**Kick-off: bench stand for a vacuum wand**

Our cleanroom customers lift wafers with a hand-held vacuum wand. Between transfers they lay it on the bench, where the tip picks up particles. We need a free-standing stand to park it in.

**The wand (fixed)**
- Valve body 19.5 mm in diameter, with a ball-shaped back. All lengths below run from the centre of that ball.
- Body straight for 30 mm ahead. A button under it, 8 mm wide and 3 mm high, starts 15 mm ahead.
- Handle 12.5 mm in diameter, ending 120 mm behind, where the hose leaves.
- Wand and hanging hose weigh 2 N, acting up to 100 mm behind.

**Use**
- The tip touches nothing. The stand may touch only body and handle.
- One gloved hand, left or right, parks the wand and takes it out. Taking it out needs 3 N at most, and the stand stays put.
- The end of the handle stays at least 30 mm above the bench, so that the hose doesn't kink.
- The stand is moved about the bench and can't be fixed to it. With or without the wand, it must neither tip nor slide under a level pull of 2 N, in any direction, at the place where the wand enters.

**Limits**
- Footprint 140 x 85 mm, height 135 mm, without the wand. Bench space is shared with wafer carriers.
- Mass 1.2 kg, so that it is easily lifted with one hand.

**Surroundings**
- Cleanroom air. Wiped every shift with isopropanol and deionised water, with stray drops of dilute acid. Liquid must run out of the place where the wand lies.

**Business**
- 300 a year.
- Cost aim: 55 euros for parts and assembly. Any tooling must pay for itself within two years' sales, inside that figure.

Materials, processes and suppliers are open.

---

**What the wand and hose ask for**

The wand is tail-heavy: 2 N acts as far as 100 mm behind the ball centre, so any rest under the body must also stop the body from levering up. The hose also pulls on a light object with a high point of contact. Three cases follow:

- parked: 2 N down, 100 mm behind the ball centre;
- bumped: 2 N level at the cradle, in any direction, with the stand empty, since the wand's weight helps against a sideways pull;
- taking out: 3 N at most, without dragging the stand along.

**How the wand lies**

| Option | At the brief's limits | Result |
|---|---|---|
| Upright, hose down | 120 mm of handle plus 30 mm for the hose puts the ball centre at 150 mm | over the 135 mm height |
| Level, on two forks | gravity doesn't bring the wand to a stop; only friction keeps it there | a tug on the hose shifts it |
| Sloped at 45 degrees | with the stand raised to 135 mm, the handle's end is about 28 mm up | hose too low |
| Sloped at 30 degrees, tip up | handle's end about 37 mm up, with the stand 121 mm high | chosen |

At 30 degrees, half the wand's weight pushes it home against a stop. A spring clip would hold it at any angle, but it adds a wearing part, gaps to clean and cost. I use a fixed keyhole instead: the slim handle drops through a slot from above, then the thick body is drawn back into a socket that is wider than the slot.

**Sizing the keyhole**

The socket is a parallel 20 mm bore ending in a ball seat of 10 mm radius, whose centre lies 22 mm deep. The 19.5 mm body has 0.25 mm a side. The slot is 13 mm wide, which gives the 12.5 mm handle the same play. The body overlaps each lip of the slot by (19.5 - 13)/2 = 3.25 mm, so it can't lever out upwards.

The slot's floor ends in a saddle about 11 mm long, parallel to the bore and 6.5 mm below its axis. It carries the handle and lines the body up with the bore. Lips and saddle bear about 44 mm apart. Across the slope the load is 2 x cos 30 = 1.73 N, acting 73 mm behind the saddle's end:

- lips together: 1.73 x 73/44 = 2.9 N;
- saddle: 1.7 + 2.9 = 4.6 N;
- drawing out, at an assumed friction of 0.2, with the lips pressing at about 44 degrees and so with 2.9/0.72 = 4.0 N: 2 x sin 30 + 0.2 x (4.0 + 4.6) = 2.7 N.

An operator looks at the wafer, not at the stand, so the mouth must forgive. It flares over 4 mm, and two ramped ledges at the lower corners lift in a body that arrives up to about 3.5 mm low. Ahead of the saddle the floor falls at only 15 degrees, so at the mouth it lies well below the bore. That leaves a groove for the button. The whole floor falls toward the open back and drains. Edges that the wand rubs are rounded to 1 mm.

**Keeping a tall, light thing upright**

The cradle's mouth is 115 mm above the bench, so weight has to sit low. A steel plate of 127 x 76 x 12 mm weighs 0.9 kg and the whole stand about 1.0 kg, or 9.7 N. The feet sit close to the corners, with their centres 32.5 mm from the middle sideways and 58 mm lengthwise.

- Sideways, empty: 9.7 x 32.5/115 = 2.7 N tips it.
- Lengthwise, empty: 9.7 x 58/115 = 4.9 N.
- Toward the hose, with the wand in: its weight acts 29 mm beyond the rear feet, so (9.7 x 58 - 2 x 29)/115 = 4.4 N.

An aluminium plate of this size would tip at about 1.1 N. Steel 8 mm thick would tip at 2.0 N, with no margin. Steel 16 mm thick would bring the stand to about 1.3 kg, over the limit. The long side lies along the hose.

**One solid pedestal**

Cradle, column and foot are one piece, so there is no joint near the wand. The column is 38 x 17 mm. A level pull of 2 N acts 71 mm above its lowest slim section, and the wand's weight 87 mm to one side: (2 x 71 + 2 x 87)/(38 x 17²/6) = 0.2 MPa. Polypropylene yields at around 30 MPa, so strength doesn't set this thickness.

Polypropylene bears isopropanol, water and dilute acid, and is soft where the wand rubs. Acetal is stiffer, but acids attack it. Aluminium would need a finish that the wand then rubs.

**What 300 a year allows**

The socket is undercut by its lips, so a mould needs a slanted side core. If that mould costs 12,000 euros, 600 stands in two years carry 20 euros each, over a third of the cost aim. The head is also too thick to mould without sinks. Milling needs only fixtures.

The cost aim guides the choice of plate as well. Stainless steel would need no coating, but mild steel gives the same weight from a cheaper bar. Whether that saving covers phosphating and coating isn't worked out yet.

| Piece | Material | Process | What it asks of the shape |
|---|---|---|---|
| Pedestal | polypropylene | milled from plate, tumbled | one side outline through the full width; 13 mm sweeps, which a common end mill can follow; a socket reachable along its axis |
| Base plate | mild steel S235 | sawn from flat bar, milled, tumbled, phosphated, powder coated | rounded top edges that hold the coat; holes with room for it |
| Inserts, 2 | brass | bought, M4 x 8, flanged | 5.6 mm holes, recessed for the flange |
| Screws, 2 | stainless steel | bought, ISO 10642 M4 x 20 | 90 degree countersinks |
| Feet, 4 | polyurethane | bought, self-adhesive, 8 x 2 mm | a flat, clean underside |

**A joint that doesn't creep loose**

Threads cut in polypropylene relax under a steady preload. The screws therefore run in heat-set inserts whose flanges lie flush with the pedestal's sole and bear on the plate, so the preload passes from steel to brass, with only the thin coat between them. At 1 N m it is about 1/(0.2 x 0.004) = 1,250 N. That stretches the screws by only about 0.01 mm, so settling of the coat could still loosen them: the torque must be shown to last on coated plates.

Two screws stop the pedestal from turning. Set at opposite corners of a 20 mm square, they hold it against rocking both ways. Each fills all 8 mm of its insert and ends 1.7 mm short of the hole's bottom. The heads lie 0.3 mm inside the plate's underside, out of the wipe's way.

**Order of assembly**

1. Press the inserts hot into the pedestal, flanges flush, and let them cool.
2. Set the pedestal on the plate and drive both screws from below to 1 N m.
3. Wipe the underside and press on the feet.
4. Check that the stand doesn't rock, and park a sample wand.

**Check against the brief**

| Target | Verdict |
|---|---|
| Fits the wand; tip touches nothing | met: 0.25 mm a side on body and handle, about 1.8 mm under the button; the mouth ends 22 mm ahead of the ball centre, on the 30 mm of straight body |
| Handle's end 30 mm up | met: about 37 mm, with the play taken up |
| Taking out, 3 N at most | to be tested: 2.7 N if friction is 0.2 |
| One gloved hand, left or right | to be tested; the cradle is the same on both sides |
| No tipping at 2 N | met: 2.7 N at worst, sideways and empty |
| No sliding at 2 N or while taking out | to be tested on a wet bench: the feet need a friction of up to about 0.3 for a sideways pull, which acts 19 mm ahead of the middle (front feet, wand in: 1.3 N on 4.4 N), and 0.23 for taking out |
| 140 x 85 mm, 135 mm high | met: 127 x 76 mm, 121 mm |
| 1.2 kg | met: about 1.0 kg |
| Cleanroom air, wiping and acid drops | coat and glued feet to be tested with isopropanol, water and acid, and the rubbed plastic for particles; the cradle drains |
| 55 euros, tooling paid back in two years | not costed: pieces, assembly and fixtures must be priced before release; served by milling without moulds and bought small parts |

Weak spots that I accept, except the two marked open:

- With a heavy hose, friction at lips and saddle (1.7 N) exceeds the 1 N that pushes the wand home, so the hand must take it to the stop.
- A handle pressed right down into the groove at the mouth brings the body against the front face. The operator then has to raise the tip.
- Tipping has its thinnest margin sideways; a wider or heavier plate would raise it.
- Open: polypropylene insulates, so this is no static-control item. The customers must be asked whether they need one; if so, the pedestal needs a dissipative plastic and a path to earth past the coat and the feet.
- Open: a chip in the coat lets the steel rust, so the coat needs a regular look. If customers can't allow that risk, the plate must become stainless steel.
- The cradle fits this one wand.

design.py (build123d, millimetres) builds the pieces and their assembly, and ends with product, the parts list, where each made piece names the folder of its shop programs. Its other words: joins: how the copies of a body hold; order: each copy with the way it comes from, and how far; carries: the load of its use; yearly: how many are made in a year; spec: the ratings, loads, sizes and flows of such a product.

FILE: design.py
"""Bench stand for a wafer vacuum wand: a polypropylene pedestal with a cradle, on a coated steel plate."""
from math import cos, radians, sin, sqrt, tan

from build123d import *


# Base plate
PLATE_W, PLATE_L, PLATE_T = 76, 127, 12
PLATE_CORNER_R, PLATE_TOP_R = 3, 2
PLATE_CHAMFER = 0.5  # on the underside

# Pedestal, from the middle of its sole
WIDTH = 38
FOOT_L, FOOT_H = 41, 17
COLUMN_T = 17
SWEEP_R = 13  # blends the column into foot and head
EDGE_R = 2
NOSE_Y, NOSE_Z = -26.5, 80  # lower front edge of the head
SLOPE = 20  # of the head
HEAD_H, TOP_L, FACET = 31, 26, 5
HEEL_Z, HEEL_H = 66, 9  # upright face at the back of the head

# Cradle: heights run up the head's front face from the nose, depths along each cut
SOCKET_UP, SOCKET_SLOPE = 22.5, 30  # the wand's axis, steep enough for its weight to keep it seated
SOCKET_R, SEAT_DEPTH = 10, 22  # parallel bore and ball seat for a wand's 19.5 mm body
SLOT_W, SLOT_FLOOR, SLOT_SLOPE = 13, 6.5, 15  # the floor rises toward the wand's axis
SADDLE_R = 5  # blends the floor into a saddle, parallel to the bore, that carries the 12.5 mm handle
LEAD_IN, FLARE_DEPTH = 20, 4  # the flare and the entry's ledges close on the wand's axis at this angle
ENTRY_W, ENTRY_H, ENTRY_FLOOR, ENTRY_DEPTH = 20, 9, 12, 11.5  # the ledges run out into the bore without a step
CORNER_R = 2  # in slot and entry
LIP_R = 1  # edges that the wand rubs

# Screws, inserts and feet
SCREW_D, SCREW_L, SCREW_PITCH = 4, 20, 0.7  # ISO 10642 M4, tightened to 1 N m
SCREW_OFFSET = 10  # on a diagonal of the sole, against rocking either way
SCREW_HEAD_D, KEY_AF, KEY_DEPTH = 8.96, 2.5, 1.8
CLEAR_D, SINK_D = 4.5, 9.6  # the heads lie just above the plate's underside
INSERT_D, INSERT_L, INSERT_HOLE_DEPTH = 5.6, 8, 10  # heat-set, drawn at the root of its knurl
FLANGE_D, FLANGE_T, RECESS_D = 7.9, 0.8, 8  # flush with the sole, so the screw clamps no plastic
PAD_D, PAD_SOLE_D, PAD_H, PAD_INSET = 8, 6.7, 2, 5.5  # stick-on feet, right at the corners against tipping

SCREWS = [(side * SCREW_OFFSET, side * SCREW_OFFSET) for side in (-1, 1)]
PADS = [(x * (PLATE_W / 2 - PAD_INSET), y * (PLATE_L / 2 - PAD_INSET)) for x in (-1, 1) for y in (-1, 1)]
DECK = PAD_H + PLATE_T
MOUTH = Plane((0, NOSE_Y, NOSE_Z), x_dir=(1, 0, 0), z_dir=(0, -cos(radians(SLOPE)), sin(radians(SLOPE))))
ON_FLOOR, BELOW = (Align.CENTER, Align.MIN), (Align.CENTER, Align.CENTER, Align.MAX)


def on_head(depth, up):
    """(y, z) of a point of the slanted head."""
    point = MOUTH.from_local_coords((0, up, -depth))
    return point.Y, point.Z


def falling(up, slope):
    """The plane across a cut that enters the front face at this height and falls at this slope."""
    return Plane((0, *on_head(0, up)), x_dir=(1, 0, 0), z_dir=(0, -cos(radians(slope)), sin(radians(slope))))


SOCKET = falling(SOCKET_UP, SOCKET_SLOPE)
SLOT = falling(SLOT_FLOOR, SLOT_SLOPE)
ENTRY = falling(ENTRY_FLOOR, SOCKET_SLOPE - LEAD_IN)
FLOOR_L = (-SOCKET.to_local_coords(SLOT.origin).Y - SLOT_W / 2) / sin(radians(SOCKET_SLOPE - SLOT_SLOPE))
SADDLE = Plane(SLOT.offset(-FLOOR_L).origin, x_dir=(1, 0, 0), z_dir=SOCKET.z_dir)


def rim(cut, whole):
    """The edges where a cut meets the outside of a body."""
    return [edge for edge in new_edges(whole, combined=cut) if whole.shell().distance_to(edge @ 0.5) < 0.01]


def side_outline():
    """Foot, waisted column and head, from the side."""
    toe, waist, fall = FOOT_L / 2, COLUMN_T / 2, tan(radians(SLOPE))
    sweep_top = FOOT_H + sqrt(SWEEP_R**2 - (SWEEP_R - toe + waist) ** 2)
    throat = (-waist, NOSE_Z + (NOSE_Y + waist) * fall)
    nape = (waist, HEEL_Z - (toe - waist) * fall)
    with BuildSketch() as outline:
        with BuildLine():
            Polyline((-toe, FOOT_H), (-toe, 0), (toe, 0), (toe, FOOT_H))
            RadiusArc((toe, FOOT_H), (waist, sweep_top), SWEEP_R)
            Polyline((waist, sweep_top), nape, (toe, HEEL_Z), (toe, HEEL_Z + HEEL_H),
                     on_head(TOP_L, HEAD_H), on_head(FACET, HEAD_H), on_head(0, HEAD_H - FACET), on_head(0, 0),
                     throat, (-waist, sweep_top))
            RadiusArc((-waist, sweep_top), (-toe, FOOT_H), SWEEP_R)
        make_face()
        fillet([outline.vertices().sort_by_distance(corner)[0] for corner in (throat, nape)], SWEEP_R)
    return outline.sketch


def slot_room():
    """Room for the handle; it is narrower than the socket, which leaves two lips over the wand's body."""
    floor = [(plane.origin.Y, plane.origin.Z) for plane in (SLOT.offset(SLOT_W), SADDLE, SADDLE.offset(-FOOT_L))]
    top = NOSE_Z + 2 * HEAD_H
    with BuildPart() as slot:
        with BuildSketch(Plane.YZ) as side:
            Polygon(*floor, (floor[-1][0], top), (floor[0][0], top), align=None)
            fillet(side.vertices(), SADDLE_R)
        extrude(amount=SLOT_W / 2, both=True)
        fillet(slot.edges().filter_by(Plane.YZ), CORNER_R)
    return slot.part


def mouth_room():
    """What leads the wand in: the flare and the squared entry with its ledges, rounded into the front face and the facet."""
    brow = HEAD_H - FACET
    with BuildPart() as entry:
        with BuildSketch(ENTRY):
            Rectangle(ENTRY_W, ENTRY_H, align=ON_FLOOR)
        extrude(amount=ENTRY_DEPTH, both=True)
        fillet(entry.edges(), CORNER_R)
    with BuildPart() as head:
        with BuildSketch(Plane.YZ) as side:
            Polygon(on_head(0, 0), on_head(FOOT_L, 0), on_head(FOOT_L, brow + FOOT_L), on_head(0, brow), align=None)
            fillet(side.vertices().sort_by_distance(on_head(0, brow))[0], EDGE_R)
        block = extrude(amount=WIDTH / 2, both=True)
        spread = FLARE_DEPTH * tan(radians(LEAD_IN))
        with Locations(SOCKET.offset(FLARE_DEPTH)):
            Cone(SOCKET_R - spread, SOCKET_R + 2 * spread, 3 * FLARE_DEPTH, rotation=(0, 0, 90), align=BELOW, mode=Mode.SUBTRACT)
        add(entry.part, mode=Mode.SUBTRACT)
        with BuildSketch(SLOT):
            RectangleRounded(SLOT_W, SLOT_W, CORNER_R, align=ON_FLOOR)
        extrude(amount=SEAT_DEPTH, both=True, mode=Mode.SUBTRACT)
        ledges = head.edges().filter_by(ENTRY.location.z_axis).sort_by_distance(ENTRY.origin)[:2]
        fillet([*rim(head.part, block), *ledges], LIP_R)
    return block - head.part


def make_pedestal():
    with BuildPart() as pedestal:
        with BuildSketch(Plane.YZ):
            add(side_outline())
        extrude(amount=WIDTH / 2, both=True)
        blank = fillet(pedestal.edges() - pedestal.edges().group_by(Axis.Z)[0], EDGE_R)
        with BuildSketch(Plane(SOCKET.origin, x_dir=SOCKET.y_dir, z_dir=(-1, 0, 0))):
            with BuildLine():
                seat = CenterArc((0, SEAT_DEPTH), SOCKET_R, 0, 90)
                Polyline(seat @ 1, (0, -FLARE_DEPTH), (SOCKET_R, -FLARE_DEPTH), seat @ 0)
            make_face()
        bore = revolve(axis=SOCKET.location.z_axis, mode=Mode.SUBTRACT)
        slot = add(slot_room(), mode=Mode.SUBTRACT)
        fillet(new_edges(blank, bore, slot, combined=pedestal.part), LIP_R)
        add(mouth_room(), mode=Mode.SUBTRACT)
        # Holes for the inserts
        with Locations(*SCREWS), Locations(Rot(X=180)):
            CounterBoreHole(INSERT_D / 2, RECESS_D / 2, FLANGE_T, INSERT_HOLE_DEPTH)
    return pedestal.part


def make_base_plate():
    with BuildPart() as plate:
        with BuildSketch():
            RectangleRounded(PLATE_W, PLATE_L, PLATE_CORNER_R)
        extrude(amount=PLATE_T)
        fillet(plate.edges().group_by(Axis.Z)[-1], PLATE_TOP_R)
        chamfer(plate.edges().group_by(Axis.Z)[0], PLATE_CHAMFER)
        # Countersunk from below
        with Locations(*SCREWS), Locations(Rot(X=180)):
            CounterSinkHole(CLEAR_D / 2, SINK_D / 2, counter_sink_angle=90)
    return plate.part


def make_screw():
    with BuildPart() as screw:
        Cylinder(SCREW_D / 2, SCREW_L, align=BELOW)
        Cone(SCREW_D / 2, SCREW_HEAD_D / 2, (SCREW_HEAD_D - SCREW_D) / 2, align=BELOW)
        with BuildSketch():
            RegularPolygon(KEY_AF / 2, 6, major_radius=False)
        extrude(amount=-KEY_DEPTH, mode=Mode.SUBTRACT)
    return screw.part


def make_insert():
    with BuildPart() as insert:
        Cylinder(INSERT_D / 2, INSERT_L, align=BELOW)
        Cylinder(FLANGE_D / 2, FLANGE_T, align=BELOW)
        Hole(SCREW_D / 2)
    return insert.part


def make_foot():
    with BuildPart() as foot:
        Cone(PAD_SOLE_D / 2, PAD_D / 2, PAD_H, align=BELOW)
    return foot.part


if __name__ == "__main__":
    insert, screw, foot = make_insert(), make_screw(), make_foot()
    screw_z = PAD_H + (SINK_D - SCREW_HEAD_D) / 2
    assembly = Compound(children=[
        Location((0, 0, PAD_H)) * make_base_plate(),  # Base plate-1
        Location((0, 0, DECK)) * make_pedestal(),  # Pedestal-1
        *[Location((x, y, DECK), (180, 0, 0)) * insert for x, y in SCREWS],  # Insert
        *[Location((x, y, screw_z), (180, 0, 0)) * screw for x, y in SCREWS],  # Screw
        *[Location((x, y, PAD_H)) * foot for x, y in PADS],  # Foot
    ])

FEET = [f"Foot-{n + 1}" for n in range(len(PADS))]
INSERTS = [f"Insert-{n + 1}" for n in range(len(SCREWS))]
CRADLE = list(SOCKET.origin + (0, 0, DECK))
product = {
    "name": "Vacuum wand holder stand",
    "yearly": 300,
    "pieces": {
        "Base plate": {"folder": "base_plate", "material": "mild steel S235", "finish": "#e2e8ef paint"},  # polyester powder coat
        "Pedestal": {"folder": "pedestal", "material": "PP", "finish": "#f3f0ee plastic"},
        "Insert": {"bought": f"flanged heat-set insert M{SCREW_D} x {INSERT_L}, knurled brass", "material": "brass C360", "finish": "brass",
                   "threads": [{"male": False, "d": SCREW_D, "pitch": SCREW_PITCH, "from": [0, 0, 0], "to": [0, 0, -INSERT_L]}]},
        "Screw": {"bought": f"ISO10642 M{SCREW_D}x{SCREW_L}", "material": "stainless steel 304", "finish": "stainless steel"},
        "Foot": {"bought": f"FOOT {PAD_D}x{PAD_H}", "material": "rubber PU", "finish": "black rubber"},
    },
    "joins": [
        *[[name, "Pedestal-1", "press"] for name in INSERTS],  # pressed in hot
        *[[name, "Base plate-1", "glue"] for name in FEET],  # by their own adhesive faces
    ],
    "order": [
        {"put": ["Base plate-1"]},
        {"group": "post", "steps": [{"put": ["Pedestal-1"]}, {"put": INSERTS, "from": [0, 0, -1], "travel": INSERT_L + 5}]},
        {"put": ["@post"], "from": [0, 0, 1], "travel": 20},
        {"put": ["Screw-1", "Screw-2"], "from": [0, 0, -1], "travel": SCREW_L + 5},
        {"put": FEET, "from": [0, 0, -1], "travel": 10},
    ],
    "carries": [{"on": ["Pedestal-1"], "newtons": 2}],  # a wand and its hanging hose
    "spec": {
        "size": [PLATE_W, PLATE_L, 121],
        "grams": 1000,
        "range_c": [10, 40],
        "meets": ["isopropanol", "DI water"],
        "mates": [["Pedestal-1", "wand handle", CRADLE, list(SOCKET.z_dir)]],  # no standard: it follows the wand
        "loads": [{"on": "Pedestal-1", "newtons": 2, "way": way, "at": CRADLE} for way in ([1, 0, 0], [0, 1, 0])],  # the hose pulls
    },
}
